We supply the steering servo for a big manufacturer's range of radio-controlled trucks, 50,000 a year. Every year they sit us down over the price, so the next one has to leave our factory for about 5 euros, packed with its horn. It's a standard-size servo that shrugs off rain, puddle splashes and grit (IP54). Nobody will dive with it.

The truck is fixed. The servo sits between two bolt-on posts 40.5 mm apart, in a channel 20.5 mm wide, and hangs from four M3 screws on the usual 48.5 × 10 mm pattern. There's 28 mm below the mounting face and 25 mm above it, horn included. The output shaft stands 10 mm off the middle of the pattern, and the post at that end is cut away for the lead from 16 mm below the face. Owners swap horns, so it needs the standard 25-tooth spline, with an M3 ball stud 19 mm from the shaft. The receiver is 100 mm away and takes a three-way 2.54 mm plug on 0.64 mm pins. Keep the whole thing under 55 g.

It runs on 4.8 to 6 V. At 6 V they want 0.54 N m at stall, 60 degrees in 0.22 s unloaded and 0.9 kg held steadily at the ball stud, drawing no more than 5.4 W at stall. Pulses of 1 to 2 ms every 20 ms should swing it through 90 degrees. The truck's linkage has its own servo saver. On our side, we're a small moulding and gear shop: our finest gear hob is module 0.3, and assembly and soldering are by hand on benches, so keep the fiddly work down.

The designer's answer:

**What the truck asks of the shaft**

The stall torque of 0.54 N m at a 19 mm horn is a link pull of 0.54 / 0.019 = 28 N. The steady load of 0.9 kg there is 0.9 × 9.81 × 0.019 = 0.17 N m, about a third of stall. So I size the teeth for stall and the motor's heat for a third of it.

A stall draw of 5.4 W at 6 V is 0.9 A. A brushed motor 16 mm across and 17 mm long suits this: it turns at 11,100 rpm unloaded and gives 3.4 mN m behind the lead and the transistor bridge. With 90% efficiency a stage over four stages, the torque needs a ratio of 0.54 / (0.0034 × 0.656) = 242. The speed, 60 degrees in 0.22 s or 45.5 rpm, allows 11,100 / 45.5 = 244. The window is that narrow, and I take 244 : 1.

**244 to 1 inside a 40 × 20 mm case**

Three stages would mean about 6.3 : 1 each, so a 9-tooth pinion would drive a 56-tooth output wheel. At module 0.7 that wheel is 39 mm across, twice the case's width. At module 0.3 it fits, but its teeth carry 64 N and bend more than twice as hard for the same face. Four stages it is: 9 : 51, 10 : 50, 8 : 27 and 9 : 23.

The first two stages use module 0.3, our finest hob. The third uses 0.5 and the last 0.7, because the last meets 0.54 / 0.00805 = 67 N at stall.

Four centre distances in a row add up to 38.2 mm, more than the 37.5 mm between the end walls. So the train folds. The first and third gears turn on one pin at x = -1.2, and the second sits over the motor at x = -10.2. Its pin cannot stand on the motor, so a small bridge over the motor pinion holds it. The second gear is hollow underneath and drops over that bridge, which brings its wheel down to the first gear's pinion.

**Plastic teeth, for price and mass**

Steel gears would be stronger, but the output gear alone, about 1.1 cm³, would go from 1.7 g to 8.6 g, and each gear would need cutting. Moulded gears suit 50,000 a year. PA6-GF30 and PBT-GF30 alternate through the train, so no plastic teeth mesh with their own kind. The output gear is PBT because it takes up little water and its journals have only 0.04 mm of play. The motor pinion is hobbed brass, since it must grip a 1.2 mm shaft.

A moulded hole wanders too much for module 0.3 teeth. The gear bores are therefore reamed to 1.53 mm for 1.5 mm hardened pins. The deck's pin and motor seats are drilled in one jig that locates in the output bush seat, and the cover's pin seats are measured from its own bush seat.

**Holding the output shaft**

The link pulls above the upper bearing and the teeth push between the two. With 13.85 mm between bearings, the upper one sees about 45 N from the link and 35 N from the mesh. Ball bearings would take this easily, but at 45 rpm they buy little for their price. Oil-soaked bronze bushes of 6 × 9 × 2 mm would see 80 / (6 × 1.8) = 7.4 MPa, about half the 14 MPa usual for such bronze at slow speed, so I use two of those. How the plastic journals wear in them is still to be tested.

A lug on the output gear meets ribs in the top cover at ±90 degrees. Pulses use only ±45.

**A case in four layers**

The case is a stack: bottom cover 6.5 mm, middle case 15.2, gear deck 3 and top cover 12.8. Four 1.8 × 28 mm screws from below form their threads in the top cover. Covers and deck are moulded in PA6-GF30, which gives tabs, bosses and grooves without further work.

The middle layer surrounds the motor. In plastic it would be cheap, but it would keep the heat beside the motor. The wall's own resistance matters little: 1.65 mm of plastic resists as 1.65 / 0.3 = 5.5 and the air gap round the can as 0.15 / 0.026 = 5.8, but the still air outside as about 100. Aluminium spreads the heat round the case, so more of its surface gives it off. Because this layer is the same section all the way up, it is a slice of extruded 6063, faced and drilled.

**Keeping splashes out**

Each of the three seams has a silicone cord 1 mm high in a groove 0.75 mm deep, a squeeze of 25%. A greased 6 × 1 O-ring above the upper bush seals the shaft at 17%, kept low because its drag comes off the torque. Small O-rings seal the screw shanks. A silicone grommet fills a notch at the bottom seam, and the gasket's groove runs on across it.

**Feedback, board and lead without loose wires**

The potentiometer sits under the deck in line with the output, so it reads the true angle, gear play included. A stamped steel strap clamps it. Its flatted shaft enters a slot in the output gear, where four small ribs take up the play.

Loose wires to the motor and potentiometer would mean ten hand joints. Instead the motor's tabs and the potentiometer's long legs go straight through one board across the bottom of the case. With the lead's three cores that makes eight joints, all soldered from one side. A foam pad backs the board under the motor. The ledges in the bottom cover stay 0.5 mm short of it, so closing the case does not load the joints.

The three-core lead leaves low at the output end and runs about 137 mm to its plug. A loop inside keeps a tug off the pads.

**Building and opening it**

The deck is the workbench. It takes the lower bush, the motor with its pinion, the potentiometer and its strap. The first gear slides sideways under the bridge's pin boss, then both pins go in, followed by the second, output and third gears. The top cover, with its O-ring and bush already fitted, comes straight down.

Turned over, the gearbox takes the middle case and the board, which is soldered. The bottom cover and four screws close it. For service the same four screws open it; to reach the gears, the horn must also come off and the side sticker be peeled from the seam. The board passes through the middle case, so nothing needs unsoldering.

**Check against the brief**

- Fit between the posts: met, 40 × 20.1 mm over the side sticker in a space of 40.5 × 20.5, with 4.5 mm holes on 48.5 × 10 mm and the shaft 10 mm off the middle.
- Depth and height: met, 24.7 of 28 mm below the mounting face and 20.9 of 25 mm above it with horn and screw.
- Lead exit: met; the grommet's top is 18.2 mm below the face, and the post is cut away from 16.
- Spline, ball stud, plug and lead length: met, with 25 teeth, a 2.7 mm hole for the M3 stud at 19 mm, three ways at 2.54 mm for 0.64 mm pins, and 137 mm of lead for 100.
- Mass: met, 47 of 55 g with the horn.
- Stall torque: to be tested. The sum gives 0.545 N m, less about 0.004 for the shaft seal, so there is no real margin until the motor improves.
- Speed: a narrow miss by the sum. At 11,100 / 244.4 = 45.4 rpm the 60 degrees take all of the 0.22 s, before seal drag and the start from rest. Before release we need a motor with more speed and torque for the same 0.9 A.
- Steady 0.9 kg: to be tested for heat. At about 0.28 A the motor circuit makes 0.28² × 6.7 = 0.5 W.
- Supply and stall draw: 0.9 A at 6 V is 5.4 W, right at the limit, so the motor's order must cap its stall current; to be tested, as is running at 4.8 V.
- 90 degrees from 1 to 2 ms: to be tested; the stops leave room for ±45 degrees, but the controller's scaling sets it.
- IP54: to be tested.
- 5 euros and little hand work: not costed or timed. Quotes and a timed bench build, with its eight solder joints and nine screws, must settle both before release. Moulded gears, bronze bushes, a brushed motor, the extruded slice and the single board serve it.

Some weak spots stay open. The output wheel's teeth have an estimated factor of only 1.4 if one pair takes the whole stall load, still to be tested. Repeated stalls and heat must be worked into it, and if too little is left, the wheel needs a wider face. The second gear's pin has about 1.35 mm of bearing in the cover, under a skin of 0.5 mm; if it works loose in the stall tests, a taller label pad must deepen the seat for a longer pin. There is no clutch or fuse, so the servo relies on the truck's servo saver and must not be left stalled. If it jams, 5.4 W of heat could burn a hand or start a fire. So before release the controller needs a limit that isn't in the design yet: once the shaft has stayed stuck short of its command for 2 s, the controller must cut the bridge to 0.28 / 0.9 = 31% of full drive until the shaft moves on toward its command. Moving away does not count, because a wound-up servo saver pushes the shaft back as the torque drops. That would hold the stalled motor to the 0.28 A of the steady load, or 0.5 W. The first 2 s let in 5.4 × 2 = 11 J, which would warm the 14.7 g motor as a whole by about 2 °C, but its winding by more. A heat test at stall has still to confirm the 2 s, and to show that a jammed servo stays safe.

design.py (build123d, millimetres) builds the pieces and their assembly, and ends with product, the parts list, where each made piece names the folder of its shop programs. Its other words: bodies: what moves as one, the first standing still; joins: how the copies of a body hold; joints: a tree, each at 0 in the pose drawn; stops: copies that meet at the end of a range; couples: gears, screws, belts and cables; cables: drawn only; order: each copy with the way it comes from, and how far; show: about six seconds of the product at work; beside: lies by the product; part_of: the larger machine; yearly: how many are made in a year; spec: the ratings, loads, sizes and flows of such a product; drives: what moves each axis; tools: tool points with their payload. Part 1 of 2:

FILE: design.py
"""Water-resistant standard RC servo: 6 V, 0.54 N m, four plastic spur stages, potentiometer feedback."""

from math import acos, asin, cos, degrees, pi, radians, sin, tan

from build123d import *


# ---- Case stack
CASE_L, CASE_W, CASE_H, CASE_R = 40, 20, 37.5, 1
BOTTOM_H, MIDDLE_H, DECK_H = 6.5, 15.2, 3
Z_MIDDLE = BOTTOM_H
Z_DECK = Z_MIDDLE + MIDDLE_H
Z_COVER = Z_DECK + DECK_H
DRAFT, FINE_DRAFT = 1, 0.6
LEAD_IN, SMALL_LEAD_IN, EDGE_BREAK, ROOT_R = 0.3, 0.2, 0.1, 0.4
SCREW_X, SCREW_Y, SCREW_HOLE = 17.4, 7.4, 2  # corner screws
CORNERS = [(i * SCREW_X, j * SCREW_Y) for i in (1, -1) for j in (1, -1)]
SEAL_L, SEAL_W, SEAL_R = 38.2, 18.2, 1.4  # centre line of the seam gaskets
SEAL_CORD, GROOVE_W, GROOVE_DEPTH = (0.52, 1, 0.2), 0.8, 0.75  # width, height and edge radius of their cord

# ---- Gear train as (module, teeth, profile shift, addendum, thinning of each tooth), the last three in modules
PRESSURE_ANGLE, FAST_BACKLASH, SLOW_BACKLASH = 20, 0.08, 0.04  # the slow stages set the lost motion at the horn
MOTOR_PINION, WHEEL_1 = (0.3, 9, 0.35, 0.95, FAST_BACKLASH), (0.3, 51, -0.35, 0.9, FAST_BACKLASH)
PINION_1, WHEEL_2 = (0.3, 10, 0.35, 0.95, FAST_BACKLASH), (0.3, 50, -0.35, 0.9, FAST_BACKLASH)
PINION_2, WHEEL_3 = (0.5, 8, 0.35, 0.95, SLOW_BACKLASH), (0.5, 27, 0.2, 0.9, SLOW_BACKLASH)  # the shifts open this pair to the same 9 mm centres
PINION_3, OUTPUT_WHEEL = (0.7, 9, 0.3, 1, SLOW_BACKLASH), (0.7, 23, -0.3, 0.85, SLOW_BACKLASH)  # coarse, for the 67 N of a stall
OUTPUT_X = 10
CENTRE_X = OUTPUT_X - PINION_3[0] * (PINION_3[1] + OUTPUT_WHEEL[1]) / 2
MOTOR_X = CENTRE_X - MOTOR_PINION[0] * (MOTOR_PINION[1] + WHEEL_1[1]) / 2
PINION_L, Z_PINION = 1.9, 21.8
WHEEL_1_FACE, WHEEL_2_FACE, WHEEL_3_FACE, OUTPUT_FACE = 1, 1.8, 3, 4.6
END_PLAY, COVER_PLAY, GEAR_GAP = 0.05, 0.15, 0.25  # under and over each gear, and between wheels that pass each other
Z_GEAR_1 = 22.25
Z_GEAR_2 = Z_GEAR_1 + WHEEL_1_FACE + GEAR_GAP
Z_GEAR_3 = Z_OUTPUT = Z_GEAR_2 + WHEEL_2_FACE + GEAR_GAP
GEAR_1_H, GEAR_3_H = Z_GEAR_3 - END_PLAY - Z_GEAR_1, OUTPUT_FACE + GEAR_GAP + WHEEL_3_FACE
GEAR_2_H, BELL_H = Z_GEAR_3 + GEAR_3_H - Z_GEAR_2, Z_OUTPUT + OUTPUT_FACE - Z_GEAR_2
BELL_D, BELL_BORE, BELL_DEPTH = 8.9, 7.4, 4.4
DISH_D, DISH_DEPTH = 9.6, 1.2
PIN_D, CENTRE_PIN_L, SECOND_PIN_L, Z_PIN_TOP = 1.5, 14.5, 10, 35.1
GEAR_BORE, PIN_SEAT, PIN_CORE = 1.53, 1.5, 1.3  # running and seated on a bought pin; both are cored small and finished in a jig
PIN_LEAD_IN, PIN_END_PLAY, DRILL_POINT = 0.1, 0.1, 118

# ---- Output gear and its two bushes
BUSH_BORE, BUSH_D, BUSH_L, BUSH_CHAMFER = 6, 9, 2, 0.1
BUSH_PLAY, BUSH_PRESS, BUSH_COLLAR_D = 0.04, 0.08, 11
Z_LOWER_BUSH, Z_UPPER_BUSH = 20, 33.85
JOURNAL_D, BUSH_SEAT = BUSH_BORE - BUSH_PLAY, BUSH_D - BUSH_PRESS
HUB_D, CORING_D, CORING_DEPTH = 7.2, 10.8, 2.4
GATE_R, GATE_NOTCH, GATE_SINK, GATES, NEUTRAL = 2.45, 1.2, 0.5, 3, 180  # notches keep the gates' scars off the thrust face; one lies toward the mesh at neutral
Z_SLOT, SLOT_DEPTH, SLOT_PLAY, SHAFT_WAY = 27.6, 2.7, 0.2, 3.8  # the way under the slot stays clear of the shaft
SLOT_RIB_D, SLOT_RIB_PITCH, RIB_BITE = 0.6, 1.2, 0.08  # crush ribs take the play out of the feedback; the bite is across both sides
LUG_W, LUG_R, LUG_H, TRAVEL = 2, 6.9, 1.6, 90
SPLINE_TEETH, SPLINE_D, SPLINE_ROOT, SPLINE_L, Z_SPLINE_TOP = 25, 5.9, 5.3, 3.5, 41.4  # 25T standard servo spline
SPLINE_PILOT, SPLINE_PILOT_DEPTH = 2.5, 10.1
SHAFT_RING, SHAFT_SQUEEZE, SHAFT_GROOVE_W = (6, 1), 0.17, 1.2  # a greased, slowly swinging seal: the least squeeze that two moulded faces keep
SHAFT_GROOVE_D = JOURNAL_D + 2 * SHAFT_RING[1] * (1 - SHAFT_SQUEEZE)

# ---- Top cover, heights from its seam; outlines are (from x, to x, width)
COVER_WALL = 1.25
TAB_L, TAB_W, TAB_T, TAB_R, TAB_EDGE = 55.4, 18.7, 3.8, 1, 0.2
MOUNT_L, MOUNT_W, MOUNT_HOLE, MOUNT_SLOT = 48.5, 10, 4.5, 2.2  # standard servo mounting pattern
TAB_RIB_L, TAB_RIB_W, TAB_RIB_H = 48.8, 1.6, 0.9
TAB_CORE_D, TAB_CORE_DEPTH = 2.6, 2.2
SHOULDER_H, NOSE_X, NOSE_DROP, TAIL_X, TAIL_DROP, EDGE_R = 8.9, -7, 0.8, 8, 0.3, 0.3
ROOF_H, ROOF_FOOT_H, ROOF_FOOT, ROOF_TOP = 10.7, 8.6, (-11, 19, 18), (-9.6, 17.5, 17.3)
PAD_H, PAD_FOOT, PAD_TOP = 11.1, (-17.2, 4.6, 13.6), (-15.2, 2.6, 11.6)
FLUTES, FLUTE_X, FLUTE_PITCH, FLUTE_W, FLUTE_Y, FLUTE_DEPTH = 5, -2.3, 4, 2, 6.4, 0.3
BOSS_D, BOSS_TOP_D, BOSS_STEP, BOSS_HOLE = 13, 9.4, 0.4, 6.3
LABEL_L, LABEL_W, LABEL_R, LABEL_X, LABEL_MARGIN, FILM_T = 16.2, 10, 0.5, -6.4, 0.2, 0.1
STICKER_D, STICKER_X, Z_STICKER = 10, 2.2, 26.9
CEILING_H, LOFT_H = 7.7, 9.6  # room under the shoulder and under the roof
LOFT_WIDE, LOFT_NARROW, LOFT_R = (-8.8, 16.4, 15.2), (-14.2, 0, 9.6), 3.2  # the corners pass clear of the screw posts
POST_R, POST_PILOT, POST_PILOT_DEPTH = 1.8, 1.6, 5.6
SOCKET_BOSS_D = 3.2
STOP_T, STOP_BUTTRESS, STOP_Y, STOP_GAP = 1.2, 3.8, 4.9, 0.35

# ---- Gear deck, heights from its lower seam
DECK_STEP, DECK_RIM, DECK_POST_R = 1.3, 1.65, 2
DECK_FLOOR, WELL_PLAY, WELL_R, WELL_END = 0.3, 0.25, 7.4, 15.6  # the well for the first wheel, the motor's screws and the lower bush
SPIGOT_H, SPIGOT_PLAY = 1.7, 0.15
KEY_H, KEY_T, KEY_PLAY = 0.7, 1, 0.1
SIDE_KEYS, SIDE_KEY_L, END_KEY_Y, END_KEY_L = (-6, 4), 2.4, 4.4, 1.4
BRIDGE_D, BRIDGE_EDGE, BRIDGE_UNDER, BRIDGE_H, BRIDGE_BOSS_D = 6.8, 0.9, 2.3, 4.4, 3.2
GEAR_1_SLIDE, THRUST_PAD_D, POINT_BOSS = 0.75, 4, (1.8, 0.6)  # the boss backs the drill's point under the centre pin
PEDESTAL_L, PEDESTAL_R, Z_POT = 10.8, 1.5, 18
CHEEK_L, CHEEK_T, CHEEK_H, CHEEK_PLAY, CHEEK_RIB_D, CHEEK_RIB_PITCH = 7.6, 1, 2.5, 0.3, 0.9, 6
POT_SCREW_PITCH, POT_POST_D, POT_PILOT, POT_PILOT_DEPTH = 13.4, 3.2, 1.35, 5.2
POT_PINCH, POT_SHAFT_HOLE = 0.05, 3.3  # the posts end short, so that the strap clamps the potentiometer
POT_SCREWS = [(OUTPUT_X + side * POT_SCREW_PITCH / 2, 0) for side in (-1, 1)]

# ---- Middle case
MIDDLE_WALL, CRADLE_D, MIDDLE_CHAMFER = 1.5, 16.3, 0.2
BAY_X, BAY_R, CRADLE_TIP_R, PORT_R = -6, 0.8, 0.4, 2.3  # start and corners of the board bay, tips of the cradle, metal round the screws

# ---- Bottom cover
BAND_H, BAND_STEP, BOTTOM_TAPER, BOTTOM_EDGE = 1.5, 0.15, 3, 0.3
RELIEF_R, RELIEF_H, RELIEF_DRAFT = 2.3, 0.8, 10
FLOOR_T, BOTTOM_RIM = 1.2, 1.7
LEDGE_R, LEDGE_X, LEDGE_Y, BOTTOM_POST_R = 3.2, 11, 5.4, 2
LEDGE_GAP = 0.5  # the motor and the soldered legs set the board's height, so the ledges stay clear of it
HEAD_SEAT_D, Z_HEAD_SEAT = 3.6, 1.4
SCREW_RING, RING_SEAT_D, RING_SEAT_DEPTH = (1.8, 0.6), 2.75, 0.75  # the ring seals on the screw's plain shank
GUIDE_L, GUIDE_T, GUIDE_H, GUIDE_RIB = 2, 1.1, 1.2, (3.2, 1.5)
NOTCH_W, NOTCH_DEPTH, NOTCH_DRAFT, NOTCH_R = 7, 3.5, 4, 0.8
FOAM_L, FOAM_W, FOAM_R, FOAM_T, FOAM_SEAT = 10, 7.5, 1.5, 1, 0.3

# ---- Horn
HORN_HUB_D, HORN_HUB_H, HORN_ARM_T = 12, 7.3, 3.8
HORN_REACH, HORN_TIP_D, HORN_HOLE = 19, 8.7, 2.7  # the hole takes an M3 ball stud
HORN_EYE_D, HORN_EYE_TOP_D, HORN_EYE_H, HORN_EDGE = 5, 4, 0.2, 0.3
HORN_RIB_W, HORN_RIB_END, HORN_RIB_H, HORN_SKIRT = 1.8, 14.4, 6.8, 1.4
HORN_SOCKET_DEPTH, HORN_SOCKET_GRIP = 3.3, 0.02  # a push fit on the 25T standard servo spline
HORN_SCREW_HOLE, HORN_RECESS_D, HORN_RECESS_DEPTH = 3.1, 6.4, 2.2
HORN_AT, HORN_TURN = (7.2, -29.8, 0), 182

# ---- Motor and potentiometer
MOTOR_D, MOTOR_L, MOTOR_CAP_D, MOTOR_CAP_L = 16, 17, 15.2, 3.7
MOTOR_BOSS_D, MOTOR_BOSS_H = 5, 1.4
MOTOR_SEAT_CORE, MOTOR_SEAT_L = 4.8, 1.6  # cored small, and drilled to the boss in the jig of the pin seats
MOTOR_SHAFT_D, MOTOR_SHAFT_L, PINION_BORE = 1.2, 3.8, 1.2
KNURL_D, KNURL_L = 1.3, 1.8  # the straight knurl under the pinion is drawn plain at its crests
MOTOR_SCREW_Y, MOTOR_SCREW_HOLE, MOTOR_THREAD_L = 5.5, 1.8, 3
MOTOR_HEAD_SEAT, MOTOR_HEAD_SINK = 3.5, 0.2
MOTOR_TAB_Y, MOTOR_TAB = 5.2, (1.1, 0.3, 1.3)
Z_MOUNT = Z_DECK - SPIGOT_H
POT_W, POT_H, POT_COLLAR_D, POT_COLLAR_H, POT_PLAY = 10, 4.5, 5, 1, 0.1
POT_SHAFT_D, POT_SHAFT_L, POT_FLATS, POT_FLAT_L = 3, 12, 2, 3
POT_LEG_Y, POT_LEG_PITCH, POT_LEG = 3.5, 2.5, (0.5, 0.3, 11.8)  # stiff legs that reach through the board
STRAP_L, STRAP_W, STRAP_T, STRAP_R, STRAP_HOLE = 16.7, 4, 0.5, 1.5, 1.8
UNIT_PLAY = 0.04  # of a bought unit's shaft in its body

# ---- Screws as (thread, length, head diameter, head height)
CASE_SCREW = (1.8, 28, 3.4, 1.3)
MOTOR_SCREW = (1.6, 4, 3.2, 1.3)
POT_SCREW = (1.6, 5, 3, 1.3)
HORN_SCREW = (2.9, 9.5, 5.5, 2.4)

# ---- Board, lead and plug
BOARD_ENDS, BOARD_W, BOARD_T, BOARD_R, BOARD_PLAY = (-16, 13.8), 14, 0.8, 0.6, 0.2
BOARD_BOSS_HOLE, BOARD_TAB_HOLE, WIRE_HOLE = 5.3, 1.4, 0.8
Z_BOARD_TOP = Z_MOUNT - MOTOR_L
Z_BOARD = Z_BOARD_TOP - BOARD_T
LEAD_PAD_X, LEAD_PITCH = 5, 1.9
GROUND, SUPPLY, SIGNAL = CORES = (-1, 0, 1)  # places in the flat lead and in its plug
LEAD_PADS = [(LEAD_PAD_X, k * LEAD_PITCH) for k in CORES]
POT_PADS = [(OUTPUT_X + k * POT_LEG_PITCH, POT_LEG_Y) for k in (-1, 0, 1)]  # reference, wiper, ground
MOTOR_PADS = [(MOTOR_X, side * MOTOR_TAB_Y) for side in (-1, 1)]
CORE_D, Z_LEAD = 1.3, 4.5
LOOP_R, Z_LOOP = 4.1, 7.7  # slack in the lead, which lets the bottom cover lie aside and keeps a tug off the pads
GROMMET_NECK, GROMMET_FLANGE, GROMMET_W, GROMMET_DROP = 1.8, 1, 8.2, 2.2
GROMMET_SQUEEZE, GROMMET_HOLE = 0.3, 1.1
SLEEVE_L, SLEEVE_ROOT, SLEEVE_TIP = 3.5, (7, 3.6), (6.2, 2.8)
PLUG_L, PLUG_W, PLUG_T, PLUG_PITCH, HEADER_PIN = 14, 8, 2.7, 2.54, 0.64  # three-way 2.54 servo plug
PLUG_KEY, PLUG_WINDOW, PLUG_CELL, PLUG_FRONT, PLUG_MOUTH = (8, 1, 0.7), (2.5, 1.4), 1.9, 1, 0.9
CONTACT_L, CONTACT_BOX_L, CRIMP_D = 11, 6, 1.7
LEAD_SAG = [(35, -0.9, 3.4), (55, -0.9, 1.9)]
LEAD_TURN_X, LEAD_TURN_R, PLUG_X = 80, 18, 60

UP = (Align.CENTER, Align.CENTER, Align.MIN)
DOWN = (Align.CENTER, Align.CENTER, Align.MAX)
FLIP = Rot(180, 0, 0)


def level(z):
    return Plane.XY.offset(z)


def revolved(*corners, rounded=()):
    """A round body about z from the (radius, z) corners of its section, some of them rounded."""
    with BuildPart() as body:
        with BuildSketch(Plane.XZ) as section:
            Polygon(*corners, align=None)
            if rounded:
                fillet([section.vertices().sort_by_distance(corners[k])[0] for k in rounded], ROOT_R)
        revolve(axis=Axis.Z)
    return body.part


def drafted(outline, height, angle, end_r=0):
    """A level sketch extruded up or down, its sides leaning in by the angle and its far edges rounded."""
    bodies = []
    for face in outline.faces():
        with BuildPart() as body:
            extrude(face, abs(height), dir=(0, 0, height))
            sides = [f for f in body.faces() if f.bounding_box().size.Z > abs(height) / 2]
            draft(sides, Plane(face.center(), z_dir=(0, 0, height)), angle)
            if end_r:
                fillet(body.edges().group_by(Axis.Z)[-1 if height > 0 else 0], end_r)
        bodies.append(body.part.solid())
    return bodies


def bore(d, depth, lead_in=LEAD_IN, taper=0, round_floor=False):
    """A hole from z = 0 downward with a chamfered mouth."""
    r = d / 2
    return revolved((0, 0), (0, -depth), (r - depth * tan(radians(taper)), -depth), (r, -lead_in), (r + lead_in, 0), rounded=[2] * round_floor)


def peg(d, height, lead_in=LEAD_IN, taper=0, round_root=False):
    """A stud from z = 0 upward with a chamfered tip."""
    r, foot = d / 2, d / 2 + height * tan(radians(taper))
    tip = (r, height - lead_in), (r - lead_in, height), (0, height)
    if round_root:
        return revolved((0, -EDGE_BREAK), (foot + 2 * ROOT_R, -EDGE_BREAK), (foot + 2 * ROOT_R, 0), (foot, 0), *tip, rounded=[3])
    return revolved((0, 0), (foot, 0), *tip)


def pin_seat(depth, point=180):
    """A drilled seat for a gear pin from z = 0 downward, with the drill's point under that depth."""
    r = PIN_SEAT / 2
    return revolved((0, 0), (0, -depth - r * tan(radians(90 - point / 2))), (r, -depth), (r, -PIN_LEAD_IN), (r + PIN_LEAD_IN, 0))


def span(outline, z):
    """A rectangle at height z from (from x, to x, width)."""
    start, end, width = outline
    with BuildSketch(level(z)) as face:
        with Locations(((start + end) / 2, 0)):
            Rectangle(end - start, width)
    return face.sketch


def corner_posts(r):
    """The four corners of the case, each out to a radius r round its screw."""
    reach = 4 * r
    with BuildSketch() as posts:
        with GridLocations(2 * (SCREW_X - r) + reach, 2 * (SCREW_Y - r) + reach, 2, 2):
            RectangleRounded(reach, reach, r)
    return posts.sketch


def room(wall, post_r, z):
    """The inside of a case piece at height z, between its walls and corner posts."""
    with BuildSketch(level(z)) as inside:
        Rectangle(CASE_L - 2 * wall, CASE_W - 2 * wall)
        add(corner_posts(post_r), mode=Mode.SUBTRACT)
        fillet([v for v in inside.vertices() if abs(v.Y) > SCREW_Y + 0.1 or abs(v.X) > SCREW_X + 0.1], 1.5 * ROOT_R)
    return inside.sketch


def gasket_groove(z):
    with BuildSketch(level(z)) as groove:
        RectangleRounded(SEAL_L + GROOVE_W, SEAL_W + GROOVE_W, SEAL_R + GROOVE_W / 2)
        RectangleRounded(SEAL_L - GROOVE_W, SEAL_W - GROOVE_W, SEAL_R - GROOVE_W / 2, mode=Mode.SUBTRACT)
    return groove.sketch


def case_bore(play=0, z=0):
    """The opening through the middle case, a motor cradle and a board bay, less a play all round."""
    end = CASE_L / 2 - MIDDLE_WALL
    with BuildSketch(level(z)) as opening:
        with Locations(((BAY_X + end) / 2, 0)):
            Rectangle(end - BAY_X - 2 * play, CASE_W - 2 * MIDDLE_WALL - 2 * play)
        add(corner_posts(PORT_R + play), mode=Mode.SUBTRACT)
        with Locations((MOTOR_X, 0)):
            Circle(CRADLE_D / 2 - play)
        fillet([v for v in opening.vertices() if abs(v.Y) > SCREW_Y + 0.1 or v.X > SCREW_X + 0.1], BAY_R - play)
        fillet([v for v in opening.vertices() if abs(v.X - BAY_X - play) < 0.01 and abs(v.Y) < SCREW_Y], CRADLE_TIP_R + play)
    return opening.sketch


def polar(r, angle):
    return r * cos(angle), r * sin(angle)


def tip_radius(gear):
    module, teeth, shift, addendum, _ = gear
    return module * (teeth / 2 + shift + addendum)


def toothing(gear, z=0, turn=0):
    """An involute spur outline with full round roots at height z, with a tooth on +x, or so many pitches further on."""
    module, teeth, shift, _, thinning = gear
    alpha, pitch = radians(PRESSURE_ANGLE), 2 * pi / teeth
    base, root, tip = module * teeth / 2 * cos(alpha), module * (teeth / 2 - 1.25 + shift), tip_radius(gear)
    involute = lambda a: tan(a) - a
    half = lambda r: (pi / 2 + 2 * shift * tan(alpha) - thinning) / teeth + involute(alpha) - involute(acos(base / r))
    foot = max(base, root)
    for _ in range(8):  # the flank ends where the root's round is tangent to it
        gap = pitch / 2 - half(foot)
        bottom = foot * (cos(gap) - sin(gap) * tan(pi / 4 - (acos(base / foot) + gap) / 2))
        foot = max(base, foot + root - bottom)
    flank = (foot, (foot + tip) / 2, tip)
    with BuildSketch(level(z)) as outline:
        with BuildLine():
            for k in range(teeth):
                a = (k + turn) * pitch
                ThreePointArc(*[polar(r, a - half(r)) for r in flank])
                ThreePointArc(polar(tip, a - half(tip)), polar(tip, a), polar(tip, a + half(tip)))
                ThreePointArc(*[polar(r, a + half(r)) for r in reversed(flank)])
                ThreePointArc(polar(foot, a + half(foot)), polar(root, a + pitch / 2), polar(foot, a + pitch - half(foot)))
        make_face()
    return outline.sketch


def serration(z, grip=0):
    """The 25-tooth spline at height z, less a grip on its diameters."""
    pitch, land = 2 * pi / SPLINE_TEETH, 0.13
    tip, root = (SPLINE_D - grip) / 2, (SPLINE_ROOT - grip) / 2
    steps = ((tip, -land), (tip, land), (root, 0.5 - land), (root, 0.5 + land))
    with BuildSketch(level(z)) as outline:
        Polygon(*[polar(r, (k + share) * pitch) for k in range(SPLINE_TEETH) for r, share in steps], align=None)
    return outline.sketch


def double_flat(z, play=0):
    """The drive end of the potentiometer's shaft at height z."""
    with BuildSketch(level(z)) as outline:
        Circle((POT_SHAFT_D + play) / 2)
        Rectangle(2 * POT_SHAFT_D, POT_FLATS + play, mode=Mode.INTERSECT)
    return outline.sketch


def notch_section(x, grow=0):
    """The lead's notch in the bottom cover, seen along x, from the height of the seam."""
    top, foot = NOTCH_W / 2 + grow, NOTCH_W / 2 + grow - NOTCH_DEPTH * tan(radians(NOTCH_DRAFT))
    with BuildSketch(Plane.YZ.offset(x)) as section:
        Polygon((-foot, -NOTCH_DEPTH - grow), (foot, -NOTCH_DEPTH - grow), (top, 0), (-top, 0), align=None)
        fillet(section.vertices().group_by(Axis.Y)[0], NOTCH_R + grow)
    return section.sketch


def fall(height, start, drop):
    """What the shoulder, or the ceiling under it, loses as it curves down from x = start to the nearer end."""
    way = 1 if start > 0 else -1
    end = way * CASE_L / 2
    with BuildSketch(Plane.XZ) as wedge:
        with BuildLine():
            TangentArc((start, height), (end, height - drop), tangent=(way, 0))
            Polyline((end, height - drop), (end, height + drop), (start, height + drop), (start, height))
        make_face()
    return wedge.sketch


def cover_seats():
    """The top cover's pin seats as (x, height of the mouth, depth)."""
    mouths = ((CENTRE_X, Z_GEAR_3 + GEAR_3_H - DISH_DEPTH + COVER_PLAY), (MOTOR_X, Z_GEAR_2 + GEAR_2_H + COVER_PLAY))
    return [(x, z - Z_COVER, Z_PIN_TOP + PIN_END_PLAY - z) for x, z in mouths]


def deck_seats():
    """The gear deck's pin seats as (x, height of the mouth, depth)."""
    mouths = ((CENTRE_X, Z_GEAR_1 - END_PLAY, CENTRE_PIN_L), (MOTOR_X, Z_GEAR_2 + BELL_DEPTH - END_PLAY, SECOND_PIN_L))
    return [(x, z - Z_DECK, z - Z_PIN_TOP + length + PIN_END_PLAY) for x, z, length in mouths]


def make_top_cover():
    boss_h, nose_h, bush_h = CASE_H - Z_COVER, SHOULDER_H - NOSE_DROP, Z_UPPER_BUSH - Z_COVER
    with BuildPart() as cover:
        # shell
        with BuildSketch():
            RectangleRounded(CASE_L, CASE_W, CASE_R)
        extrude(amount=SHOULDER_H, taper=FINE_DRAFT)
        for start, drop in ((NOSE_X, NOSE_DROP), (TAIL_X, TAIL_DROP)):
            extrude(fall(SHOULDER_H, start, drop), CASE_W, both=True, mode=Mode.SUBTRACT)
        fillet([e for e in cover.edges() if e.bounding_box().min.Z > CEILING_H and (abs(e.center().Y) > SCREW_Y or abs(e.center().X) > SCREW_X)], EDGE_R)
        # mounting tabs with slotted holes and a rib each, both coved into the wall
        with BuildPart() as tabs:
            with BuildSketch(mode=Mode.PRIVATE) as outline:
                RectangleRounded(TAB_L, TAB_W, TAB_R)
                with GridLocations(MOUNT_L, MOUNT_W, 2, 2):
                    Circle(MOUNT_HOLE / 2, mode=Mode.SUBTRACT)
                with GridLocations(TAB_L, MOUNT_W, 2, 2):
                    Rectangle(TAB_L - MOUNT_L, MOUNT_SLOT, mode=Mode.SUBTRACT)
                fillet([v for v in outline.vertices() if abs(abs(abs(v.Y) - MOUNT_W / 2) - MOUNT_SLOT / 2) < 0.01], ROOT_R)
            add(drafted(outline.sketch, TAB_T, DRAFT, TAB_EDGE))
            with GridLocations(MOUNT_L, 0, 2, 1):
                with Locations(FLIP):
                    add(bore(TAB_CORE_D, TAB_CORE_DEPTH, EDGE_BREAK, DRAFT, round_floor=True), mode=Mode.SUBTRACT)
        for height, width in ((TAB_T, CASE_W - 2 * (CASE_R + EDGE_BREAK)), (TAB_T + TAB_RIB_H, TAB_RIB_W - 2 * EDGE_R - 2 * EDGE_BREAK)):
            cove_l = CASE_L - 2 * height * tan(radians(FINE_DRAFT)) + 2 * ROOT_R
            with BuildSketch(Plane.XZ):
                with Locations((0, height + ROOT_R)):
                    Rectangle(cove_l, 2 * ROOT_R, align=(Align.CENTER, Align.MAX))
                    with GridLocations(cove_l, 0, 2, 1):
                        Circle(ROOT_R, mode=Mode.SUBTRACT)
            extrude(amount=width / 2, both=True)
        with BuildSketch(level(TAB_T), mode=Mode.PRIVATE) as rib:
            SlotOverall(TAB_RIB_L, TAB_RIB_W)
        add(drafted(rib.sketch, TAB_RIB_H, 3 * DRAFT, EDGE_R))
        # roof, fluted along both edges
        with BuildPart():
            loft([span(ROOF_FOOT, ROOF_FOOT_H), span(ROOF_TOP, ROOF_H)], ruled=True)
            flute = [(FLUTE_Y, ROOF_H), (FLUTE_Y, ROOF_H - FLUTE_DEPTH), (ROOF_TOP[2] / 2 - FLUTE_DEPTH, ROOF_H - FLUTE_DEPTH),
                     (ROOF_FOOT[2] / 2 - FLUTE_DEPTH, ROOF_FOOT_H), (CASE_W / 2, ROOF_FOOT_H), (CASE_W / 2, ROOF_H)]
            with BuildSketch(*[Plane.YZ.offset(FLUTE_X + k * FLUTE_PITCH) for k in range(FLUTES)]):
                Polygon(*flute, align=None)
                mirror(about=Plane.YZ)
            extrude(amount=FLUTE_W / 2, both=True, mode=Mode.SUBTRACT)
        # label pad and shaft boss
        loft([span(PAD_FOOT, nose_h), span(PAD_TOP, PAD_H)], ruled=True)
        with BuildSketch(level(PAD_H)):
            with Locations((LABEL_X, 0)):
                RectangleRounded(LABEL_L + 2 * LABEL_MARGIN, LABEL_W + 2 * LABEL_MARGIN, LABEL_R)
        extrude(amount=-FILM_T, mode=Mode.SUBTRACT)
        with Locations((OUTPUT_X, 0)):
            add(revolved((0, LOFT_H), (BOSS_D / 2, LOFT_H), (BOSS_D / 2, ROOF_H + BOSS_STEP), (BOSS_TOP_D / 2, boss_h), (0, boss_h), rounded=[2, 3]))
        # gear room, with a buttressed stop at each side for the output gear's lug
        with BuildPart(mode=Mode.SUBTRACT):
            add(drafted(room(COVER_WALL, POST_R, 0), CEILING_H, FINE_DRAFT, ROOT_R))
            extrude(fall(CEILING_H, NOSE_X, NOSE_DROP), CASE_W, both=True, mode=Mode.SUBTRACT)
            with BuildSketch(level(CEILING_H - NOSE_DROP), mode=Mode.PRIVATE) as upper:
                for start, end, width in (LOFT_WIDE, LOFT_NARROW):
                    with Locations(((start + end) / 2, 0)):
                        RectangleRounded(end - start, width, LOFT_R)
            add(drafted(upper.sketch, LOFT_H - CEILING_H + NOSE_DROP, DRAFT, ROOT_R))
            with BuildSketch(level(Z_OUTPUT + OUTPUT_FACE + STOP_GAP - Z_COVER)):
                with Locations((OUTPUT_X - LUG_W / 2, 0)):
                    behind = (Align.MAX, Align.CENTER)
                    Rectangle(STOP_T, CASE_W, align=behind)
                    Rectangle(STOP_BUTTRESS, 2 * (STOP_Y + STOP_T), align=behind)
                    Rectangle(STOP_BUTTRESS, 2 * STOP_Y, align=behind, mode=Mode.SUBTRACT)
            extrude(amount=LOFT_H, mode=Mode.SUBTRACT)
        # pin sockets, flat-bottomed so that they reach close under the label
        for x, mouth, depth in cover_seats():
            with Locations(Pos(x, 0, LOFT_H) * FLIP):
                add(peg(SOCKET_BOSS_D, LOFT_H - mouth, EDGE_BREAK, DRAFT, round_root=x == CENTRE_X))
            with Locations(Pos(x, 0, mouth) * FLIP):
                add(pin_seat(depth), mode=Mode.SUBTRACT)
        # bush seat, O-ring groove, shaft hole and the case screws' pilot holes
        with Locations(Pos(OUTPUT_X, 0, LOFT_H) * FLIP):
            add(peg(BUSH_COLLAR_D, LOFT_H - bush_h, SMALL_LEAD_IN, DRAFT))
        with Locations(Pos(OUTPUT_X, 0, bush_h) * FLIP):
            add(bore(BUSH_SEAT, BUSH_L, SMALL_LEAD_IN), mode=Mode.SUBTRACT)
        with Locations(Pos(OUTPUT_X, 0, bush_h + BUSH_L) * FLIP):
            add(bore(SHAFT_GROOVE_D, SHAFT_GROOVE_W, EDGE_BREAK), mode=Mode.SUBTRACT)
        with Locations((OUTPUT_X, 0)):
            Hole(BOSS_HOLE / 2)
        with Locations(*[Pos(x, y) * FLIP for x, y in CORNERS]):
            add(bore(POST_PILOT, POST_PILOT_DEPTH, SMALL_LEAD_IN, FINE_DRAFT), mode=Mode.SUBTRACT)
    return cover.part


def motor_core():
    """The cored hole in the deck for the motor's boss, which goes on as the room under the bridge."""
    return Pos(MOTOR_X, 0, -SPIGOT_H) * FLIP * bore(MOTOR_SEAT_CORE, SPIGOT_H + BRIDGE_UNDER, taper=FINE_DRAFT)


def make_gear_deck():
    thrust_h, bridge_top = (mouth for _, mouth, _ in deck_seats())
    pot_face, well_r = Z_POT - Z_DECK, tip_radius(WHEEL_1) + WELL_PLAY
    post_end, cheek_y = pot_face - POT_H + POT_PINCH, (POT_W + CHEEK_PLAY + CHEEK_T) / 2
    key_x, key_y = (size / 2 - COVER_WALL - KEY_PLAY - KEY_T / 2 for size in (CASE_L, CASE_W))
    with BuildPart() as deck:
        # tray, with a gasket groove in each face and a spigot for the middle case
        with BuildSketch():
            RectangleRounded(CASE_L, CASE_W, CASE_R)
        extrude(amount=DECK_H)
        add(drafted(room(DECK_RIM, DECK_POST_R, DECK_H), DECK_STEP - DECK_H, DRAFT, ROOT_R), mode=Mode.SUBTRACT)
        extrude(gasket_groove(0), GROOVE_DEPTH, mode=Mode.SUBTRACT)
        extrude(gasket_groove(DECK_H), -GROOVE_DEPTH, mode=Mode.SUBTRACT)
        extrude(case_bore(SPIGOT_PLAY), -SPIGOT_H)
        chamfer(deck.edges().group_by(Axis.Z)[0], LEAD_IN)
        # well, sunk through the cove of the rim into the tray's floor
        with BuildSketch(level(DECK_STEP + ROOT_R), mode=Mode.PRIVATE) as well:
            with Locations((CENTRE_X + GEAR_1_SLIDE / 2, 0)):
                SlotCenterToCenter(GEAR_1_SLIDE, 2 * well_r)
            with Locations(((MOTOR_X - WELL_R + WELL_END) / 2, 0)):
                SlotOverall(WELL_END + WELL_R - MOTOR_X, 2 * WELL_R)
        add(drafted(well.sketch, DECK_FLOOR - DECK_STEP - ROOT_R, DRAFT, ROOT_R), mode=Mode.SUBTRACT)
        # keys that locate the top cover
        with BuildPart() as keys:
            with BuildSketch(level(DECK_STEP)):
                with Locations(*[(x, side * key_y) for x in SIDE_KEYS for side in (1, -1)]):
                    Rectangle(SIDE_KEY_L, KEY_T)
                with GridLocations(2 * key_x, 2 * END_KEY_Y, 2, 2):
                    Rectangle(KEY_T, END_KEY_L)
            extrude(amount=DECK_H + KEY_H - DECK_STEP)
            chamfer(keys.edges().group_by(Axis.Z)[-1], SMALL_LEAD_IN)
        # bridge over the motor pinion, open toward the first gear
        with BuildSketch(level(DECK_FLOOR)):
            with Locations((MOTOR_X, 0)):
                Circle(BRIDGE_D / 2)
            with Locations((MOTOR_X + BRIDGE_EDGE, 0)):
                Rectangle(BRIDGE_D, BRIDGE_D, align=(Align.MIN, Align.CENTER), mode=Mode.SUBTRACT)
        extrude(amount=BRIDGE_H - DECK_FLOOR)
        with Locations((MOTOR_X, 0, BRIDGE_UNDER)):
            add(peg(BRIDGE_BOSS_D, bridge_top - BRIDGE_UNDER, EDGE_BREAK, FINE_DRAFT))
        add(motor_core(), mode=Mode.SUBTRACT)
        with Locations(Pos(MOTOR_X, 0, -SPIGOT_H) * FLIP):
            add(bore(MOTOR_BOSS_D, MOTOR_SEAT_L, SMALL_LEAD_IN), mode=Mode.SUBTRACT)
        # pin seats
        with Locations((CENTRE_X, 0, DECK_FLOOR)):
            Cylinder(THRUST_PAD_D / 2, thrust_h - DECK_FLOOR, align=UP)
        with Locations(Pos(CENTRE_X, 0, -SPIGOT_H) * FLIP):
            add(peg(*POINT_BOSS, SMALL_LEAD_IN))
        for x, mouth, depth in deck_seats():
            with Locations((x, 0, mouth)):
                add(pin_seat(depth, DRILL_POINT), mode=Mode.SUBTRACT)
        # potentiometer seat: a pedestal, two cheeks with crush ribs, and a post for each end of the strap
        with BuildSketch(level(-SPIGOT_H)):
            with Locations((OUTPUT_X, 0)):
                RectangleRounded(PEDESTAL_L, 2 * cheek_y + CHEEK_T, PEDESTAL_R)
        extrude(amount=pot_face + SPIGOT_H)
        with BuildSketch(level(pot_face)):
            with Locations((OUTPUT_X, 0)):
                with GridLocations(0, 2 * cheek_y, 1, 2):
                    Rectangle(CHEEK_L, CHEEK_T)
        extrude(amount=-CHEEK_H)
        chamfer([e for e in deck.edges().group_by(Axis.Z)[0].filter_by(Axis.X) if abs(e.center().Y) < cheek_y], LEAD_IN)
        with Locations(Pos(OUTPUT_X, 0, pot_face) * FLIP):
            with GridLocations(CHEEK_RIB_PITCH, POT_W - RIB_BITE + CHEEK_RIB_D, 2, 2):
                add(peg(CHEEK_RIB_D, CHEEK_H - LEAD_IN - EDGE_BREAK))
        with Locations(*[Pos(x, y) * FLIP for x, y in POT_SCREWS]):
            add(peg(POT_POST_D, -post_end, EDGE_BREAK, FINE_DRAFT))
        with Locations(*[Pos(x, y, post_end) * FLIP for x, y in POT_SCREWS]):
            add(bore(POT_PILOT, POT_PILOT_DEPTH, SMALL_LEAD_IN, FINE_DRAFT), mode=Mode.SUBTRACT)
        # lower bush seat, whose floor takes the output gear's thrust, over the potentiometer's collar
        with Locations((OUTPUT_X, 0, DECK_FLOOR)):
            add(bore(BUSH_SEAT, Z_DECK + DECK_FLOOR - Z_LOWER_BUSH, SMALL_LEAD_IN), mode=Mode.SUBTRACT)
        with Locations(Pos(OUTPUT_X, 0, pot_face) * FLIP):
            add(bore(POT_COLLAR_D + POT_PLAY, POT_COLLAR_H + POT_PLAY), mode=Mode.SUBTRACT)
            Hole(POT_SHAFT_HOLE / 2)
        # screw holes
        with Locations(*[(MOTOR_X, side * MOTOR_SCREW_Y, DECK_FLOOR) for side in (1, -1)]):
            Cylinder(MOTOR_HEAD_SEAT / 2, 2 * MOTOR_HEAD_SINK, mode=Mode.SUBTRACT)
            Hole(MOTOR_SCREW_HOLE / 2)
        with Locations(*CORNERS):
            Hole(SCREW_HOLE / 2)
    return deck.part


def make_middle_case():
    with BuildPart() as case:
        with BuildSketch():
            RectangleRounded(CASE_L, CASE_W, CASE_R)
            add(case_bore(), mode=Mode.SUBTRACT)
        extrude(amount=MIDDLE_H)
        chamfer([edge for face in case.faces().filter_by(Plane.XY) for edge in face.inner_wires()[0].edges()], MIDDLE_CHAMFER)
        with Locations(*CORNERS):
            Hole(SCREW_HOLE / 2)
    return case.part


def make_bottom_cover():
    band_foot = BOTTOM_H - BAND_H
    guide_y = CASE_W / 2 - MIDDLE_WALL - SPIGOT_PLAY - GUIDE_T / 2
    guide_xs = (BAY_X + SPIGOT_PLAY + GUIDE_L / 2, SCREW_X - PORT_R - SPIGOT_PLAY - GUIDE_L / 2)
    with BuildPart() as cover:
        # tapered tray under a plain band, its corners relieved for the screw heads
        with BuildSketch(level(band_foot), mode=Mode.PRIVATE) as waist:
            RectangleRounded(CASE_L - 2 * BAND_STEP, CASE_W - 2 * BAND_STEP, CASE_R - BAND_STEP)
        add(drafted(waist.sketch, -band_foot, BOTTOM_TAPER, BOTTOM_EDGE))
        with BuildSketch(level(band_foot)):
            RectangleRounded(CASE_L, CASE_W, CASE_R)
        extrude(amount=BAND_H)
        add(drafted(corner_posts(RELIEF_R), RELIEF_H, RELIEF_DRAFT), mode=Mode.SUBTRACT)
        # room for the board, which lies on the pad under the motor and over two ledges at the lead's end
        with BuildPart(mode=Mode.SUBTRACT):
            add(drafted(room(BOTTOM_RIM, BOTTOM_POST_R, BOTTOM_H), FLOOR_T - BOTTOM_H, DRAFT, ROOT_R))
            extrude(corner_posts(LEDGE_R), Z_BOARD, mode=Mode.SUBTRACT)
            with BuildSketch():
                with Locations((SCREW_X, 0)):
                    with GridLocations(0, 2 * LEDGE_Y + CASE_W / 2, 1, 2):
                        RectangleRounded(2 * (SCREW_X - LEDGE_X), CASE_W / 2, BOARD_R)
            extrude(amount=Z_BOARD - LEDGE_GAP, mode=Mode.SUBTRACT)
        with Locations((MOTOR_X, 0, FLOOR_T)):
            Box(FOAM_L, FOAM_W, FOAM_SEAT, align=UP)
        # guides that enter the corners of the middle case, on ribs that keep the board in line
        with BuildPart() as guides:
            with BuildSketch(level(BOTTOM_H)):
                with Locations(*[(x, side * guide_y) for x in guide_xs for side in (1, -1)]):
                    SlotOverall(GUIDE_L, GUIDE_T)
            extrude(amount=GUIDE_H)
            chamfer(guides.edges().group_by(Axis.Z)[-1], LEAD_IN)
        with BuildSketch(level(FLOOR_T)):
            with Locations(*[(x, side * (BOARD_W / 2 + BOARD_PLAY + GUIDE_RIB[1] / 2)) for x in guide_xs for side in (1, -1)]):
                Rectangle(*GUIDE_RIB)
        extrude(amount=BOTTOM_H - FLOOR_T, taper=FINE_DRAFT)
        extrude(gasket_groove(BOTTOM_H), -GROOVE_DEPTH, mode=Mode.SUBTRACT)
        # notch for the grommet
        extrude(Pos(0, 0, BOTTOM_H) * notch_section(CASE_L / 2), -2 * BOTTOM_RIM, mode=Mode.SUBTRACT)
        # head seats, O-ring recesses and screw holes
        ring_top = Z_HEAD_SEAT + RING_SEAT_DEPTH
        with Locations(*CORNERS):
            add(revolved((0, 0), (HEAD_SEAT_D / 2, 0), (HEAD_SEAT_D / 2, Z_HEAD_SEAT), (RING_SEAT_D / 2, Z_HEAD_SEAT), (RING_SEAT_D / 2, ring_top),
                         (SCREW_HOLE / 2, ring_top), (SCREW_HOLE / 2 + (BOTTOM_H - ring_top) * tan(radians(FINE_DRAFT)), BOTTOM_H), (0, BOTTOM_H)), mode=Mode.SUBTRACT)
    return cover.part


def make_motor_pinion():
    with BuildPart() as pinion:
        extrude(toothing(MOTOR_PINION), PINION_L)
        Hole(PINION_BORE / 2)
    return pinion.part


def pin_bore(length):
    """A gear's bore from z = 0 up, with a lead-in at its lower end."""
    r = GEAR_BORE / 2
    return revolved((0, 0), (r + PIN_LEAD_IN, 0), (r, PIN_LEAD_IN), (r, length), (0, length))


def make_first_gear():
    with BuildPart() as gear:
        extrude(toothing(WHEEL_1), WHEEL_1_FACE)
        extrude(toothing(PINION_1, WHEEL_1_FACE, turn=0.5), GEAR_1_H - WHEEL_1_FACE)
        add(pin_bore(GEAR_1_H), mode=Mode.SUBTRACT)
    return gear.part


def make_second_gear():
    with BuildPart() as gear:
        extrude(toothing(WHEEL_2), WHEEL_2_FACE)
        with Locations((0, 0, WHEEL_2_FACE)):
            add(peg(BELL_D, BELL_H - WHEEL_2_FACE, taper=DRAFT, round_root=True))
        extrude(toothing(PINION_2, BELL_H), GEAR_2_H - BELL_H)
        with Locations(FLIP):
            add(bore(BELL_BORE, BELL_DEPTH, taper=2 * DRAFT, round_floor=True), mode=Mode.SUBTRACT)
        with Locations((0, 0, BELL_DEPTH)):
            add(pin_bore(GEAR_2_H - BELL_DEPTH), mode=Mode.SUBTRACT)
    return gear.part


def make_third_gear():
    with BuildPart() as gear:
        extrude(toothing(PINION_3), GEAR_3_H - WHEEL_3_FACE)
        extrude(toothing(WHEEL_3, GEAR_3_H - WHEEL_3_FACE), WHEEL_3_FACE)
        with Locations((0, 0, GEAR_3_H)):
            add(bore(DISH_D, DISH_DEPTH, EDGE_BREAK, 3 * DRAFT, round_floor=True), mode=Mode.SUBTRACT)
        add(pin_bore(GEAR_3_H), mode=Mode.SUBTRACT)
    return gear.part


def make_output_gear():
    foot, slot, seal_top = (z - Z_OUTPUT for z in (Z_LOWER_BUSH + END_PLAY, Z_SLOT, Z_UPPER_BUSH + BUSH_L + SHAFT_GROOVE_W))
    web, hub_top, top = OUTPUT_FACE - CORING_DEPTH, Z_UPPER_BUSH - COVER_PLAY - Z_OUTPUT, Z_SPLINE_TOP - Z_OUTPUT
    with BuildPart() as gear:
        # wheel, cored from above round its hub, with the stop lug across the coring
        extrude(toothing(OUTPUT_WHEEL), OUTPUT_FACE)
        with Locations((0, 0, OUTPUT_FACE)):
            add(bore(CORING_D, CORING_DEPTH, EDGE_BREAK, 2 * DRAFT, round_floor=True), mode=Mode.SUBTRACT)
        with Locations((0, 0, web)):
            add(peg(HUB_D, hub_top - web, SMALL_LEAD_IN, FINE_DRAFT, round_root=True))
        with BuildSketch(level(web), mode=Mode.PRIVATE) as lug:
            Rectangle(LUG_R, LUG_W + 2 * CORING_DEPTH * tan(radians(FINE_DRAFT)), align=(Align.MIN, Align.CENTER))
        add(drafted(lug.sketch, CORING_DEPTH, FINE_DRAFT))
        with Locations((LUG_R / 2, 0, OUTPUT_FACE)):
            Box(LUG_R, LUG_W, LUG_H, align=UP)
        # journals and spline
        with Locations(FLIP):
            add(peg(JOURNAL_D, -foot, SMALL_LEAD_IN))
            add(peg(JOURNAL_D + 2 * EDGE_BREAK, -foot - BUSH_L - EDGE_BREAK, SMALL_LEAD_IN, DRAFT, round_root=True))
        with Locations((0, 0, foot)):
            with PolarLocations(GATE_R, GATES, NEUTRAL):
                Box(2 * GATE_NOTCH, GATE_NOTCH, GATE_SINK, align=UP, mode=Mode.SUBTRACT)
        with Locations((0, 0, hub_top)):
            Cylinder(JOURNAL_D / 2, seal_top - hub_top, align=UP)
        with Locations((0, 0, seal_top)):
            neck = top - SPLINE_L - seal_top + SMALL_LEAD_IN
            add(peg(JOURNAL_D - 2 * neck * tan(radians(DRAFT)), neck, SMALL_LEAD_IN, DRAFT))
        with BuildPart():
            extrude(serration(top - SPLINE_L), SPLINE_L, taper=FINE_DRAFT)
            with Locations((0, 0, top - SPLINE_L)):
                add(peg(SPLINE_D + 2 * EDGE_BREAK, SPLINE_L, LEAD_IN), mode=Mode.INTERSECT)
        # way and slot for the potentiometer's shaft, which floats along the flats between four ribs with tapered ends
        with Locations(Pos(0, 0, foot) * FLIP):
            add(bore(SHAFT_WAY, slot - foot, SMALL_LEAD_IN, FINE_DRAFT), mode=Mode.SUBTRACT)
        extrude(double_flat(slot, SLOT_PLAY), SLOT_DEPTH, taper=FINE_DRAFT, mode=Mode.SUBTRACT)
        with Locations(Pos(0, 0, slot + SLOT_DEPTH) * FLIP):
            with GridLocations(SLOT_RIB_PITCH, POT_FLATS - RIB_BITE + SLOT_RIB_D, 2, 2):
                add(peg(SLOT_RIB_D, SLOT_DEPTH - EDGE_BREAK, SMALL_LEAD_IN))
        # the horn screw's pilot hole
        with Locations((0, 0, top)):
            add(bore(SPLINE_PILOT, SPLINE_PILOT_DEPTH, taper=FINE_DRAFT), mode=Mode.SUBTRACT)
    return gear.part


def make_output_bush():
    with BuildPart() as bush:
        Cylinder(BUSH_D / 2, BUSH_L, align=UP)
        Hole(BUSH_BORE / 2)
        chamfer(bush.edges().filter_by(GeomType.CIRCLE), BUSH_CHAMFER)
    return bush.part


def make_potentiometer_strap():
    with BuildPart() as strap:
        with BuildSketch():
            RectangleRounded(STRAP_L, STRAP_W, STRAP_R)
        extrude(amount=STRAP_T)
        with GridLocations(POT_SCREW_PITCH, 0, 2, 1):
            Hole(STRAP_HOLE / 2)
    return strap.part

def make_horn():
    hub_r, tip_r = HORN_HUB_D / 2, HORN_TIP_D / 2
    flank = pi / 2 - asin((hub_r - tip_r) / HORN_REACH)
    (hub_x, hub_y), (tip_x, tip_y) = polar(hub_r, flank), polar(tip_r, flank)
    with BuildSketch() as outline:
        with BuildLine():
            ThreePointArc((hub_x, hub_y), (-hub_r, 0), (hub_x, -hub_y))
            Line((hub_x, -hub_y), (HORN_REACH + tip_x, -tip_y))
            ThreePointArc((HORN_REACH + tip_x, -tip_y), (HORN_REACH + tip_r, 0), (HORN_REACH + tip_x, tip_y))
            Line((HORN_REACH + tip_x, tip_y), (hub_x, hub_y))
        make_face()
    lean = tan(radians(FINE_DRAFT))
    with BuildPart() as horn:
        # tapered arm
        add(drafted(outline.sketch, HORN_ARM_T, FINE_DRAFT))
        fillet([e for e in horn.edges().group_by(Axis.Z)[-1] if e.center().X > 0], HORN_EDGE)
        # hub, with a skirt where the arm leaves it
        with BuildPart() as hub:
            skirt_top = HORN_ARM_T + HORN_SKIRT
            add(drafted(outline.sketch, skirt_top, FINE_DRAFT))
            skirt_r = hub_r - skirt_top * lean
            add(revolved((0, 0), (hub_r + HORN_SKIRT, 0), (hub_r + HORN_SKIRT, HORN_ARM_T), (skirt_r, skirt_top), (0, skirt_top + HORN_SKIRT)), mode=Mode.INTERSECT)
            Cone(hub_r, hub_r - HORN_HUB_H * lean, HORN_HUB_H, align=UP)
            fillet(hub.edges().group_by(Axis.Z)[-1], HORN_EDGE)
        # rib
        with BuildPart() as rib:
            with BuildSketch(Plane.XZ):
                root_x, root_z = hub_r - 2 * HORN_EDGE, HORN_ARM_T / 2
                Polygon((root_x, root_z), (HORN_RIB_END, root_z), (HORN_RIB_END, HORN_ARM_T + EDGE_BREAK), (root_x, HORN_RIB_H), align=None)
            extrude(amount=HORN_RIB_W / 2, both=True)
            fillet(rib.edges().sort_by(SortBy.LENGTH)[-2:], HORN_EDGE)
        # eye for the ball stud
        with Locations((HORN_REACH, 0, HORN_ARM_T)):
            Cone(HORN_EYE_D / 2, HORN_EYE_TOP_D / 2, HORN_EYE_H, align=UP)
        with Locations((HORN_REACH, 0, HORN_ARM_T + HORN_EYE_H)):
            add(bore(HORN_HOLE, HORN_ARM_T + HORN_EYE_H, taper=FINE_DRAFT), mode=Mode.SUBTRACT)
        # splined socket with the spline's own draft, screw hole and head recess
        add(drafted(serration(HORN_HUB_H, HORN_SOCKET_GRIP), -HORN_SOCKET_DEPTH, FINE_DRAFT), mode=Mode.SUBTRACT)
        with Locations((0, 0, HORN_HUB_H)):
            add(bore(SPLINE_ROOT - 2 * EDGE_BREAK, HORN_SOCKET_DEPTH / 2, LEAD_IN + EDGE_BREAK), mode=Mode.SUBTRACT)
        with Locations(FLIP):
            add(bore(HORN_RECESS_D, HORN_RECESS_DEPTH, taper=DRAFT, round_floor=True), mode=Mode.SUBTRACT)
        Hole(HORN_SCREW_HOLE / 2)
    return horn.part


def make_seam_gasket():
    with BuildSketch() as line:
        RectangleRounded(SEAL_L, SEAL_W, SEAL_R)
    with BuildPart() as gasket:
        with BuildSketch(Plane.YZ):
            with Locations((SEAL_W / 2, 0)):
                RectangleRounded(*SEAL_CORD)
        sweep(path=line.sketch.wire())
    return gasket.part


def make_grommet():
    """About the middle of the lead, where it leaves the case along +x."""
    seam = BOTTOM_H - Z_LEAD
    with BuildPart() as grommet:
        extrude(Pos(0, 0, seam) * notch_section(0, GROMMET_SQUEEZE), -GROMMET_NECK)
        with BuildSketch(Plane.YZ, Plane.YZ.offset(-GROMMET_NECK - GROMMET_FLANGE)):
            with Locations((0, (seam - GROMMET_DROP) / 2)):
                RectangleRounded(GROMMET_W, seam + GROMMET_DROP, ROOT_R)
        extrude(amount=GROMMET_FLANGE)
        # strain relief
        for x, (width, height) in ((GROMMET_FLANGE, SLEEVE_ROOT), (GROMMET_FLANGE + SLEEVE_L, SLEEVE_TIP)):
            with BuildSketch(Plane.YZ.offset(x)):
                RectangleRounded(width, height, height / 3)
        loft(ruled=True)
        # the seam gasket's groove runs on across the neck
        with Locations((SEAL_L / 2 - CASE_L / 2, 0, seam)):
            Box(GROOVE_W, GROMMET_W, GROOVE_DEPTH, align=DOWN, mode=Mode.SUBTRACT)
        with BuildSketch(Plane.YZ):
            with GridLocations(LEAD_PITCH, 0, 3, 1):
                Circle(GROMMET_HOLE / 2)
        extrude(amount=2 * SLEEVE_L, both=True, mode=Mode.SUBTRACT)
    return grommet.part


def make_control_board():
    """Its parts stand on top, in the bay beside the motor; motor, potentiometer and lead are soldered from below."""
    with BuildPart() as board:
        with BuildSketch() as outline:
            add(span((*BOARD_ENDS, BOARD_W), 0))
            add(corner_posts(LEDGE_R + BOARD_PLAY), mode=Mode.SUBTRACT)
            fillet(outline.vertices(), BOARD_R)
        extrude(amount=BOARD_T)
        with Locations((MOTOR_X, 0)):
            Hole(BOARD_BOSS_HOLE / 2)
        with Locations(*MOTOR_PADS):
            Hole(BOARD_TAB_HOLE / 2)
        with Locations(*LEAD_PADS, *POT_PADS):
            Hole(WIRE_HOLE / 2)
    return board.part


def make_insulating_pad():
    with BuildPart() as pad:
        with BuildSketch():
            RectangleRounded(FOAM_L, FOAM_W, FOAM_R)
        extrude(amount=FOAM_T)
    return pad.part


def make_top_label():
    with BuildPart() as label:
        with BuildSketch():
            RectangleRounded(LABEL_L, LABEL_W, LABEL_R)
        extrude(amount=FILM_T)
    return label.part


def make_side_sticker():
    with BuildPart() as sticker:
        Cylinder(STICKER_D / 2, FILM_T, align=UP)
    return sticker.part


def make_motor():
    """Its face is z = 0 and its can hangs below."""
    with BuildPart() as motor:
        Cylinder(MOTOR_D / 2, MOTOR_L - MOTOR_CAP_L, align=DOWN)
        fillet(motor.edges().group_by(Axis.Z)[-1], 0.7)
        Cylinder(MOTOR_CAP_D / 2, MOTOR_L, align=DOWN)
        add(peg(MOTOR_BOSS_D, MOTOR_BOSS_H))
        with Locations(Pos(0, 0, -MOTOR_L) * FLIP):
            add(peg(MOTOR_BOSS_D, BOARD_T))
            with GridLocations(0, 2 * MOTOR_TAB_Y, 1, 2):
                Box(*MOTOR_TAB, align=UP)
        with Locations((0, 0, MOTOR_BOSS_H)):
            Cylinder((MOTOR_SHAFT_D + UNIT_PLAY) / 2, MOTOR_BOSS_H + MOTOR_L - MOTOR_CAP_L, align=DOWN, mode=Mode.SUBTRACT)
        with GridLocations(0, 2 * MOTOR_SCREW_Y, 1, 2):
            Cylinder(MOTOR_SCREW[0] / 2, MOTOR_THREAD_L, align=DOWN, mode=Mode.SUBTRACT)
    return motor.part


def make_motor_shaft():
    inside, knurl_foot = MOTOR_L - MOTOR_CAP_L - UNIT_PLAY, MOTOR_SHAFT_L - KNURL_L
    with BuildPart() as shaft:
        with Locations((0, 0, -inside)):
            Cylinder(MOTOR_SHAFT_D / 2, inside + knurl_foot, align=UP)
        with Locations((0, 0, knurl_foot)):
            add(peg(KNURL_D, KNURL_L, SMALL_LEAD_IN))
    return shaft.part


def make_potentiometer():
    """Its face is z = 0; the body and three legs hang below."""
    with BuildPart() as pot:
        with BuildSketch():
            RectangleRounded(POT_W, POT_W, 0.8)
        extrude(amount=-POT_H)
        add(peg(POT_COLLAR_D, POT_COLLAR_H, SMALL_LEAD_IN))
        with Locations((0, 0, POT_COLLAR_H)):
            Cylinder((POT_SHAFT_D + UNIT_PLAY) / 2, POT_H, align=DOWN, mode=Mode.SUBTRACT)
        with Locations((0, POT_LEG_Y, -POT_H)):
            with GridLocations(POT_LEG_PITCH, 0, 3, 1):
                Box(*POT_LEG, align=DOWN)
    return pot.part


def make_potentiometer_shaft():
    inside = POT_H - POT_COLLAR_H - UNIT_PLAY
    with BuildPart() as shaft:
        with Locations((0, 0, -inside)):
            Cylinder(POT_SHAFT_D / 2, inside + POT_SHAFT_L - POT_FLAT_L, align=UP)
        extrude(double_flat(POT_SHAFT_L - POT_FLAT_L), POT_FLAT_L)
        chamfer(shaft.edges().group_by(Axis.Z)[-1], LEAD_IN)
    return shaft.part


def pan_screw(size, point):
    """A cross-recessed pan head screw; the head bears on z = 0."""
    d, length, head_d, head_h = size
    dome_r = head_d / 2
    with BuildPart() as screw:
        with BuildSketch(Plane.XZ):
            with BuildLine():
                Polyline((0.45 * dome_r, head_h), (0, head_h), (0, 0), (dome_r, 0), (dome_r, 0.3 * head_h))
                TangentArc((dome_r, 0.3 * head_h), (0.45 * dome_r, head_h), tangent=(0, 1))
            make_face()
        revolve(axis=Axis.Z)
        add(revolved((0, 0), (0, -length), (d / 2 - 0.4 * point, -length), (d / 2, point - length), (d / 2, 0)))
        with BuildSketch(Plane.XZ, Plane.YZ):
            Polygon((-0.6 * dome_r, head_h), (-0.15 * dome_r, 0.25 * head_h), (0.15 * dome_r, 0.25 * head_h), (0.6 * dome_r, head_h), align=None)
        extrude(amount=0.13 * dome_r, both=True, mode=Mode.SUBTRACT)
        with Locations((0, 0, head_h)):
            Cone(0.1 * dome_r, 0.36 * dome_r, 0.7 * head_h, align=DOWN, mode=Mode.SUBTRACT)
    return screw.part


def make_case_screw():
    return pan_screw(CASE_SCREW, 0.6)


def make_motor_screw():
    return pan_screw(MOTOR_SCREW, 0.2)


def make_potentiometer_screw():
    return pan_screw(POT_SCREW, 0.4)


def make_horn_screw():
    return pan_screw(HORN_SCREW, 2.3)


def gear_pin(length):
    with BuildPart() as pin:
        Cylinder(PIN_D / 2, length, align=UP)
        chamfer(pin.edges().filter_by(GeomType.CIRCLE), PIN_LEAD_IN)
    return pin.part


def make_centre_pin():
    return gear_pin(CENTRE_PIN_L)


def make_second_pin():
    return gear_pin(SECOND_PIN_L)


def o_ring(inside, cord):
    with BuildPart() as ring:
        Torus((inside + cord) / 2, cord / 2)
    return ring.part


def make_shaft_ring():
    return o_ring(*SHAFT_RING)


def make_screw_ring():
    return o_ring(*SCREW_RING)


def make_plug_housing():
    """It lies on z = 0; the lead enters at x = 0 and the sockets open toward +x."""
    with BuildPart() as plug:
        with Locations((PLUG_L / 2, 0)):
            Box(PLUG_L, PLUG_W, PLUG_T, align=UP)
        chamfer(plug.edges().group_by(Axis.X)[-1], LEAD_IN)
        with Locations((PLUG_L - LEAD_IN - PLUG_KEY[0] / 2, SIGNAL * (PLUG_W + PLUG_KEY[1]) / 2, PLUG_T)):
            Box(*PLUG_KEY, align=DOWN)  # polarising key on the signal side
        for size, depth in ((PLUG_CELL, PLUG_L - PLUG_FRONT), (PLUG_MOUTH, PLUG_L)):
            with Locations((depth / 2, 0, PLUG_T / 2)):
                with GridLocations(0, PLUG_PITCH, 1, 3):
                    Box(depth, size, size, mode=Mode.SUBTRACT)
        with Locations((PLUG_L - PLUG_FRONT - CONTACT_BOX_L, 0, PLUG_T)):
            with GridLocations(0, PLUG_PITCH, 1, 3):
                Box(*PLUG_WINDOW, PLUG_T / 2, align=DOWN, mode=Mode.SUBTRACT)  # latch windows
    return plug.part


def make_plug_contact():
    """A crimp barrel and a box socket along x, whose mouth is at x = 0."""
    with BuildPart() as contact:
        with BuildSketch(Plane.YZ):
            Rectangle(PLUG_CELL, PLUG_CELL)
            Rectangle(HEADER_PIN, HEADER_PIN, mode=Mode.SUBTRACT)
        extrude(amount=-CONTACT_BOX_L)
        with BuildSketch(Plane.YZ.offset(-CONTACT_BOX_L)):
            Circle(CRIMP_D / 2)
            Circle(CORE_D / 2, mode=Mode.SUBTRACT)
        extrude(amount=CONTACT_BOX_L - CONTACT_L)
    return contact.part
